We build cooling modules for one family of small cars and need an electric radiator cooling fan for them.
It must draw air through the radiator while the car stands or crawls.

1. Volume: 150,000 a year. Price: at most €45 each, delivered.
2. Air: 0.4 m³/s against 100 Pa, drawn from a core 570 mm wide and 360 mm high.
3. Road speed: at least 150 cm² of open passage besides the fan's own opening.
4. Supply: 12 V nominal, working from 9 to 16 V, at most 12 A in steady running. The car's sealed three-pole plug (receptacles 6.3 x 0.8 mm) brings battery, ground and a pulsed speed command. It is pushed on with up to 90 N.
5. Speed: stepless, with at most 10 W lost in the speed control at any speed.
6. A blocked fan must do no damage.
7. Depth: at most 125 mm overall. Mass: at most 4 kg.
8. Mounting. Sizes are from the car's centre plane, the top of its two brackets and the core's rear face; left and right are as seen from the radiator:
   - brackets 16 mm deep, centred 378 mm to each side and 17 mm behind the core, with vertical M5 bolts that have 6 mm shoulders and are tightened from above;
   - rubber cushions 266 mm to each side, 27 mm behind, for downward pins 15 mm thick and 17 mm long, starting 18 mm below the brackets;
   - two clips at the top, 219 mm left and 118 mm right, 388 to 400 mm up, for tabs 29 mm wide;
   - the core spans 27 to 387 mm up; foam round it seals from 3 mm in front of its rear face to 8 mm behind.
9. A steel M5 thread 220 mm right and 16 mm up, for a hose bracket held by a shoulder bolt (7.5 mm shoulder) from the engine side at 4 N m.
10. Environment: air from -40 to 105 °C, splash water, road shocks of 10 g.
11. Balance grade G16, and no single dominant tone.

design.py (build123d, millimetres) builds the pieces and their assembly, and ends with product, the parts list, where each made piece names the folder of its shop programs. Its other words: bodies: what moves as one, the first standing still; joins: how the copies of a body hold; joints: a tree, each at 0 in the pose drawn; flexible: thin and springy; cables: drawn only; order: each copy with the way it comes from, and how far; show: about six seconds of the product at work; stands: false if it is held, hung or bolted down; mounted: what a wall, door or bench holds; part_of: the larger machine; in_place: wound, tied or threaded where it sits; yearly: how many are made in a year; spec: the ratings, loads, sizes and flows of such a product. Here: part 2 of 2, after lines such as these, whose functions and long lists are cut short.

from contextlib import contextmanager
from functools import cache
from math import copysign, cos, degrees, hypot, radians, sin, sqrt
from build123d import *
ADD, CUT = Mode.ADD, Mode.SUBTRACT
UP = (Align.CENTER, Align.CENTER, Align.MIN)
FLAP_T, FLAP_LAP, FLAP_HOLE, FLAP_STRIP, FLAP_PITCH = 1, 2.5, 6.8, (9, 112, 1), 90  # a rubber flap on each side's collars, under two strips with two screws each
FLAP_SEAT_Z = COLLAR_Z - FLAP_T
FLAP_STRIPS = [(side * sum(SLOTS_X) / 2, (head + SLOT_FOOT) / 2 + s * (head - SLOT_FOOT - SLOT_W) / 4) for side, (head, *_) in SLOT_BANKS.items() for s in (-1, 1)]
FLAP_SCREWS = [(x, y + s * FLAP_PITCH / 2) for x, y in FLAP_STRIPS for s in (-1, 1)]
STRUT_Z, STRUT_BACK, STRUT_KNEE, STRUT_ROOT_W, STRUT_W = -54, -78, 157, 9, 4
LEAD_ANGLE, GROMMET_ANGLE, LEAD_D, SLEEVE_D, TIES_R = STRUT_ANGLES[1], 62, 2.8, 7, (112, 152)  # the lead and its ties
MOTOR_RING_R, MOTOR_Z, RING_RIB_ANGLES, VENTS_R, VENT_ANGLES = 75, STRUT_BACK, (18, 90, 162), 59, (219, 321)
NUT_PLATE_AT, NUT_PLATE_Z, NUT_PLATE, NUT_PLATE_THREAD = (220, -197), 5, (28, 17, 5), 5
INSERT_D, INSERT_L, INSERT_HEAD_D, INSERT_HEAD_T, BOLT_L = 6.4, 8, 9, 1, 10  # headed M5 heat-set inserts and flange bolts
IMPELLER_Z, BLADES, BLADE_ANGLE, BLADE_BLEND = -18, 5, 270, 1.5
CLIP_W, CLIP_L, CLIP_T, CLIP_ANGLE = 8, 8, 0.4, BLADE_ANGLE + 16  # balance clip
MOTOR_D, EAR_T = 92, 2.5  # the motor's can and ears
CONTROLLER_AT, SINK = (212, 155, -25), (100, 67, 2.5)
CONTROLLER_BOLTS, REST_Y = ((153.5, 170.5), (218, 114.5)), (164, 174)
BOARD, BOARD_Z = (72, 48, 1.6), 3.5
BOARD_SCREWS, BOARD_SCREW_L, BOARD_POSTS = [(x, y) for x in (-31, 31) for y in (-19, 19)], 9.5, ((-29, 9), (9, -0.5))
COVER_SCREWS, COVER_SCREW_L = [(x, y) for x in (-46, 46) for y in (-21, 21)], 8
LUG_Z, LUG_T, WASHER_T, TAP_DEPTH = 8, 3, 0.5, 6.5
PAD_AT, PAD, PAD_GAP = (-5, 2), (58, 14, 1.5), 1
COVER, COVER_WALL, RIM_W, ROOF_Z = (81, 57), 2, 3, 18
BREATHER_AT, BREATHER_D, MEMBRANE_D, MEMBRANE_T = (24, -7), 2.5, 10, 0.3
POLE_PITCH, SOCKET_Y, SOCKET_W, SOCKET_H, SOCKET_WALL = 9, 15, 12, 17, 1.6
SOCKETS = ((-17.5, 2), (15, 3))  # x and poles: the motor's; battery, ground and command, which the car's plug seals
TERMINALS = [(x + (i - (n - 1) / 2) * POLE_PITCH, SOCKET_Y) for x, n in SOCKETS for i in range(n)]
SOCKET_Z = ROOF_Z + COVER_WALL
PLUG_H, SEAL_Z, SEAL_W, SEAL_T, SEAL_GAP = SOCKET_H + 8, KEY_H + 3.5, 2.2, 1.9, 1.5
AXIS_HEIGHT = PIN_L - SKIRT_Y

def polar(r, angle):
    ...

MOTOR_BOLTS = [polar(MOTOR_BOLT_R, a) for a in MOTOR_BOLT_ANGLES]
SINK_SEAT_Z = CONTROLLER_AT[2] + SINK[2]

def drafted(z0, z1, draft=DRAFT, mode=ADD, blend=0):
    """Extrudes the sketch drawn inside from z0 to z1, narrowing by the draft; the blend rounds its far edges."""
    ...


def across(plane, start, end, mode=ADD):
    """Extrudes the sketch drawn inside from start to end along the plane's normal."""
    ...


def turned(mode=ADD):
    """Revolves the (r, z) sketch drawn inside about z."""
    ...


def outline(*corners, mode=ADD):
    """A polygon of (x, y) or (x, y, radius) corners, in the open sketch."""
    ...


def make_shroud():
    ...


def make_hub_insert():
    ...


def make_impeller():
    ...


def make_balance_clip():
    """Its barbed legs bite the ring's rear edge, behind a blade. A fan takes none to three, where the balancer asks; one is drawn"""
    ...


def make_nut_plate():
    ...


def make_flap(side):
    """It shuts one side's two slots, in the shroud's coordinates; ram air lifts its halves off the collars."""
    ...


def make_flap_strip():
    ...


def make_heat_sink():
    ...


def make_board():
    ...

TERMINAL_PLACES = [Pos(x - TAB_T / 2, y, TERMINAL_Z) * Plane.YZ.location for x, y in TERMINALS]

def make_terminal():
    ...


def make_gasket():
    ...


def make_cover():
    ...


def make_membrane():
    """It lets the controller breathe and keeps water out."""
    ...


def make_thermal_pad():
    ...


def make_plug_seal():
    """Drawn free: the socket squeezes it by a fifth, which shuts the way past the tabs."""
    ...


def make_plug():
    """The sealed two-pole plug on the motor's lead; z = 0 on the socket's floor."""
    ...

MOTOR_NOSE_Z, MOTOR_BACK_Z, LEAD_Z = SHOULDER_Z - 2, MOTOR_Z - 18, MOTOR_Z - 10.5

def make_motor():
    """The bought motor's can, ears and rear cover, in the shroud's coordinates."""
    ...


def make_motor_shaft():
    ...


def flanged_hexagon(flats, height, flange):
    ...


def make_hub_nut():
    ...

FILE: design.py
def make_bolt():
    with BuildPart() as bolt:
        add(flanged_hexagon(8, 5.4, 11.8))
        with turned():
            outline((0, 0), (2.5, 0), (2.5, 0.8 - BOLT_L), (1.9, -BOLT_L), (0, -BOLT_L))
    return bolt.part

def make_threaded_insert():
    with BuildPart() as insert:
        with drafted(0, -INSERT_L, 0):
            Circle(INSERT_D / 2)
        with drafted(0, -INSERT_HEAD_T, 0):
            Circle(INSERT_HEAD_D / 2)
        Hole(2.5)
    return insert.part


def make_washer():
    with BuildPart() as washer:
        Cylinder(3.5, WASHER_T, align=UP)
        Hole(1.6)
    return washer.part


def make_cable_tie():
    """It draws the lead's sleeve onto the back of a strut; its ratchet is left out"""
    half, back = SLEEVE_D / 2, STRUT_BACK - SLEEVE_D + 0.4
    with BuildPart() as tie:
        with across(Plane.YZ, -1.25, 1.25):
            outline((-half - 1, back - 1, half + 0.9), (half + 1, back - 1, half + 0.9), (half + 1, STRUT_Z + 1, 1), (-half - 1, STRUT_Z + 1, 1))
            outline((-half, back, half - 0.1), (half, back, half - 0.1), (half, STRUT_Z), (-half, STRUT_Z), mode=CUT)
        with drafted(back - 0.1, back - 3.7, 0):
            RectangleRounded(4.7, 5, 1)
    return tie.part


def make_screw(diameter, length):
    r = diameter / 2
    with BuildPart() as screw:
        with turned():
            outline((0, 2.4), (2.8, 2.4, 1.3), (2.8, 0), (r, 0), (r, 0.4 - length), (r - 0.35, -length), (0, -length))
        with drafted(2.4, 1, 0, CUT):
            Rectangle(3, 0.8)
            Rectangle(0.8, 3)
    return screw.part


STAND = Location((0, 0, AXIS_HEIGHT), (90, 0, 0))
FROM_BEHIND = Rot(180, 0, 0)
CONTROLLER = STAND * Pos(*CONTROLLER_AT) * FROM_BEHIND
MOTOR_SOCKET = CONTROLLER * Pos(SOCKETS[0][0], SOCKET_Y, SOCKET_Z)
BOLT_SEATS = [STAND * Pos(x, y, z) * FROM_BEHIND for places, z in ((MOTOR_BOLTS, MOTOR_Z), (CONTROLLER_BOLTS, SINK_SEAT_Z)) for x, y in places]

if __name__ == "__main__":
    insert, bolt, washer, tie = make_threaded_insert(), make_bolt(), make_washer(), make_cable_tie()
    board_screw, cover_screw = make_screw(2.9, BOARD_SCREW_L), make_screw(3, COVER_SCREW_L)
    assembly = Compound(children=[
        STAND * make_shroud(),  # Shroud-1
        STAND * Pos(*NUT_PLATE_AT, NUT_PLATE_Z) * make_nut_plate(),  # Nut plate-1
        STAND * make_flap(-1),  # Left flap-1
        STAND * make_flap(1),  # Right flap-1
        *[STAND * Pos(x, y, FLAP_SEAT_Z) * FROM_BEHIND * make_flap_strip() for x, y in FLAP_STRIPS],  # Flap strip
        *[STAND * Pos(x, y, FLAP_SEAT_Z - FLAP_STRIP[2]) * FROM_BEHIND * board_screw for x, y in FLAP_SCREWS],  # Flap screw
        *[seat * insert for seat in BOLT_SEATS],  # Threaded insert
        *[seat * Pos(0, 0, EAR_T) * bolt for seat in BOLT_SEATS],  # Flange bolt, thread lock
        STAND * make_motor(),  # Motor-1
        STAND * make_motor_shaft(),  # Motor shaft-1
        STAND * Pos(0, 0, IMPELLER_Z) * make_impeller(),  # Impeller-1
        STAND * Pos(0, 0, IMPELLER_Z) * make_hub_insert(),  # Hub insert-1
        STAND * Pos(0, 0, IMPELLER_Z) * make_hub_nut(),  # Hub nut-1
        STAND * Pos(0, 0, IMPELLER_Z) * Rot(0, 0, CLIP_ANGLE) * make_balance_clip(),  # Balance clip-1
        CONTROLLER * make_heat_sink(),  # Heat sink-1
        CONTROLLER * Pos(*PAD_AT, BOARD_Z - PAD_GAP) * make_thermal_pad(),  # Thermal pad-1
        CONTROLLER * Pos(0, 0, BOARD_Z) * make_board(),  # Controller board-1
        *[CONTROLLER * place * make_terminal() for place in TERMINAL_PLACES],  # Terminal
        *[CONTROLLER * Pos(x, y, BOARD_Z) * FROM_BEHIND * board_screw for x, y in BOARD_SCREWS],  # Board screw
        CONTROLLER * make_gasket(),  # Cover gasket-1
        CONTROLLER * make_cover(),  # Controller cover-1
        CONTROLLER * Pos(*BREATHER_AT, ROOF_Z - MEMBRANE_T) * make_membrane(),  # Vent membrane-1
        *[CONTROLLER * Pos(x, y, LUG_Z + LUG_T) * washer for x, y in COVER_SCREWS],  # Cover washer
        *[CONTROLLER * Pos(x, y, LUG_Z + LUG_T + WASHER_T) * cover_screw for x, y in COVER_SCREWS],  # Cover screw, thread lock
        MOTOR_SOCKET * make_plug(),  # Motor plug-1
        MOTOR_SOCKET * make_plug_seal(),  # Plug seal-1
        *[STAND * Rot(0, 0, LEAD_ANGLE) * Pos(r, 0) * tie for r in TIES_R],  # Cable tie
    ])


def copies(name, count):
    return [f"{name}-{i + 1}" for i in range(count)]


def cable(diameter, finish, stations):
    return {"d": diameter, "finish": finish, "through": [["frame", [x, -z, y + AXIS_HEIGHT], [dx, -dz, dy]] for (x, y, z), (dx, dy, dz) in stations]}


def lead():
    """The motor's two cores in their sleeve: from the grommet along a strut to the plug."""
    top, z = CONTROLLER_AT[2] - SOCKET_Z - PLUG_H, STRUT_BACK - SLEEVE_D / 2 + 0.2
    x, y = CONTROLLER_AT[0] + SOCKETS[0][0], CONTROLLER_AT[1] - SOCKET_Y
    run = [((*polar(r, angle), h), (*polar(1, angle), 0)) for r, angle, h in
           ((MOTOR_D / 2 + 5, GROMMET_ANGLE, LEAD_Z), (TIES_R[0] - 5, LEAD_ANGLE, z), (TIES_R[1] + 5, LEAD_ANGLE, z))]
    run.append(((x - 25, y, top - 27), (1, 0, 0)))
    cores = [[((px, py, pz + side * LEAD_D / 2), way) for (px, py, pz), way in run] + [((x - side * POLE_PITCH / 2, y, top), (0, 0, 1))] for side in (-1, 1)]
    return [cable(LEAD_D, "blue plastic", cores[0]), cable(LEAD_D, "black plastic", cores[1]), cable(SLEEVE_D, "black plastic", run)]


FRONT, BEHIND = [0, -1, 0], [0, 1, 0]
MOTOR = "radiator fan motor 12 V 120 W, brushed, 2200 rpm anticlockwise, with suppression chokes and capacitors, 92 x 73, D-shaft 8 h6"
PLUG = "sealed two-pole plug with latch and silicone seal, receptacles 6.3 x 0.8, 20 A"
BOLTS, TABS, TIES = copies("Flange bolt, thread lock", len(BOLT_SEATS)), copies("Terminal", len(TERMINALS)), copies("Cable tie", len(TIES_R))

product = {
    "name": "Car radiator cooling fan",
    "yearly": 150000,
    "part_of": "car radiator",
    "stands": False,
    "mounted": ["Shroud-1"],
    "pieces": {
        "Shroud": {"folder": "shroud", "material": "PP-GF30", "finish": "#333335 plastic"},
        "Impeller": {"folder": "impeller", "material": "PP-GF30", "finish": "#e2dccf plastic"},
        "Hub insert": {"folder": "hub_insert", "material": "sintered steel", "finish": "zinc steel"},
        "Nut plate": {"folder": "nut_plate", "material": "mild steel S235", "finish": "#6e6962 steel"},
        "Left flap": {"folder": "left_flap", "material": "rubber EPDM", "finish": "black rubber"},
        "Right flap": {"folder": "right_flap", "material": "rubber EPDM", "finish": "black rubber"},
        "Flap strip": {"folder": "flap_strip", "material": "mild steel S235", "finish": "#6e6962 steel"},
        "Heat sink": {"folder": "heat_sink", "material": "aluminium A380", "finish": "aluminium"},
        "Controller board": {"folder": "board", "material": "FR4", "finish": "green plastic"},
        "Terminal": {"folder": "terminal", "material": "brass C260", "finish": "tin"},
        "Cover gasket": {"folder": "gasket", "material": "rubber EPDM", "finish": "black rubber"},
        "Controller cover": {"folder": "cover", "material": "PBT-GF30", "finish": "black plastic"},
        "Motor": {"bought": MOTOR, "material": "steel", "finish": "blackened steel", "grams": 1250},
        "Motor shaft": {"bought": MOTOR, "material": "steel", "finish": "steel", "grams": 40,
                        "threads": [{"male": True, "d": 6, "pitch": 1, "from": [0, 0, IMPELLER_Z + 8], "to": [0, 0, IMPELLER_Z - 0.6]}]},
        "Motor plug": {"bought": PLUG, "material": "PA6", "finish": "grey plastic", "grams": 8},
        "Plug seal": {"bought": PLUG, "material": "silicone", "finish": "orange rubber", "grams": 0.3},
        "Cable tie": {"bought": "cable tie 2.5 x 160, heat-stabilised nylon, 80 N, 125 C", "material": "pa66", "finish": "black plastic", "grams": 0.3, "flexible": True},
        "Thermal pad": {"bought": "thermal pad 58 x 14 x 1.5, 3 W/mK, 25 Shore 00, insulating, self-adhesive", "material": "silicone", "finish": "grey rubber", "grams": 3},
        "Vent membrane": {"bought": "self-adhesive vent membrane 10 x 0.3, oleophobic, IP67, 125 C", "material": "PET", "finish": "white plastic", "grams": 0.1},
        "Balance clip": {"bought": "fan balancing clip 0.5 g, barbed, for walls of 2 to 3", "material": "stainless spring steel 301", "finish": "stainless steel",
                         "grams": 0.5, "flexible": True},
        "Hub nut": {"bought": "serrated flange nut M6, class 8, zinc plated, DIN 6923", "material": "steel, class 8", "finish": "zinc steel", "grams": 3.8,
                    "threads": [{"male": False, "d": 6, "pitch": 1, "from": [0, 0, 0], "to": [0, 0, 6]}]},
        "Flange bolt, thread lock": {"bought": "hex flange bolt M5 x 10, class 8.8, zinc plated, DIN 6921", "material": "steel, class 8.8", "finish": "zinc steel", "grams": 4.2,
                                     "threads": [{"male": True, "d": 5, "pitch": 0.8, "from": [0, 0, -1.6], "to": [0, 0, -BOLT_L]}]},
        "Threaded insert": {"bought": "headed heat-set insert M5 x 8, knurled, head 9, for a hole of 6.4, zinc plated", "material": "steel", "finish": "zinc steel", "grams": 1.3,
                            "threads": [{"male": False, "d": 5, "pitch": 0.8, "from": [0, 0, 0], "to": [0, 0, -INSERT_L]}]},
        "Board screw": {"bought": "TAPPING 2.9x9.5"},
        "Flap screw": {"bought": "TAPPING 2.9x9.5"},
        "Cover screw, thread lock": {"bought": "ISO7045 M3x8", "finish": "stainless steel"},
        "Cover washer": {"bought": "ISO7089 M3", "finish": "stainless steel"},
    },

    "bodies": {"frame": ["Shroud-1"], "rotor": ["Motor shaft-1", "Impeller-1", "Hub insert-1", "Hub nut-1", "Balance clip-1"]},
    "joins": [["Impeller-1", "Hub insert-1", "overmould"], ["Nut plate-1", "Shroud-1", "snap"],
              *[[c, "Shroud-1", "tie"] for c in TIES],  # straps that their ratchets hold shut
              ["Balance clip-1", "Impeller-1", "clamp"], ["Vent membrane-1", "Controller cover-1", "glue"],
              ["Thermal pad-1", "Heat sink-1", "glue"], ["Motor plug-1", "Controller cover-1", "snap"],
              *[[c, "Shroud-1", "press"] for c in copies("Threaded insert", 5)],  # set hot, and the plastic flows into their knurls
              *[["Controller cover-1", c, "overmould"] for c in TABS], *[[c, "Controller board-1", "solder"] for c in TABS]],
    "joints": [{"name": "fan", "type": "hinge", "on": "frame", "moves": "rotor", "at": [0, -IMPELLER_Z, AXIS_HEIGHT], "axis": FRONT}],
    "cables": lead(),
    "order": [
        {"put": ["Shroud-1"]},
        {"put": ["Nut plate-1"], "from": FRONT, "travel": 15},
        {"put": copies("Threaded insert", 5), "from": BEHIND, "travel": 15},
        {"put": ["Left flap-1", "Right flap-1"], "from": BEHIND, "travel": 15},
        {"put": copies("Flap strip", len(FLAP_STRIPS)), "from": BEHIND, "travel": 15},
        {"put": copies("Flap screw", len(FLAP_SCREWS)), "from": BEHIND, "travel": 15},  # 0.5 N m
        {"put": ["Motor-1", "Motor shaft-1"], "from": BEHIND, "travel": 80},
        {"put": BOLTS[:3], "from": BEHIND, "travel": 20},  # 3.8 N m
        {"group": "controller", "steps": [
            {"put": ["Heat sink-1"]},
            {"put": ["Thermal pad-1"], "from": BEHIND, "travel": 15},
            {"put": ["Cover gasket-1"], "from": BEHIND, "travel": 15},
            {"group": "cover", "steps": [
                {"put": ["Controller cover-1"]},
                {"put": TABS, "from": FRONT, "travel": 35},  # it is moulded round them
                {"put": ["Vent membrane-1"], "from": FRONT, "travel": 20},
                {"put": ["Controller board-1"], "from": FRONT, "travel": 15},
                {"put": copies("Board screw", 4), "from": FRONT, "travel": 15}]},  # 0.5 N m; then the tabs are soldered and their joints varnished
            {"put": ["@cover"], "from": BEHIND, "travel": 20},
            {"put": copies("Cover washer", 4), "from": BEHIND, "travel": 15},
            {"put": copies("Cover screw, thread lock", 4), "from": BEHIND, "travel": 20}]},  # 0.25 N m, so that the lugs don't creep
        {"put": ["@controller"], "from": BEHIND, "travel": 50},
        {"put": BOLTS[3:], "from": BEHIND, "travel": 30},  # 2.6 N m
        {"put": ["Motor plug-1", "Plug seal-1"], "from": BEHIND, "travel": 25},
        {"put": TIES, "in_place": "tied"},
        {"group": "impeller", "steps": [{"put": ["Hub insert-1"]}, {"put": ["Impeller-1"], "from": FRONT, "travel": 40}]},  # moulded round it
        {"put": ["@impeller"], "from": FRONT, "travel": 60},
        {"put": ["Hub nut-1"], "from": FRONT, "travel": 20},  # 4 N m
        {"put": ["Balance clip-1"], "from": BEHIND, "travel": 10}],  # the fan is run on its own motor and trimmed to 25 g mm (G16)
    "show": [{"move": {"fan": 360}, "seconds": 2}, {"move": {"fan": 2160}, "seconds": 4, "steady": True}],
    "spec": {"volts": 12, "watts": 120, "rpm": 2200, "use": "vehicle, wet", "celsius": [-40, 105], "ambient": 105,
             "loads": [{"joint": "fan", "newton_metres": 2.5}]},  # the stalled motor
}
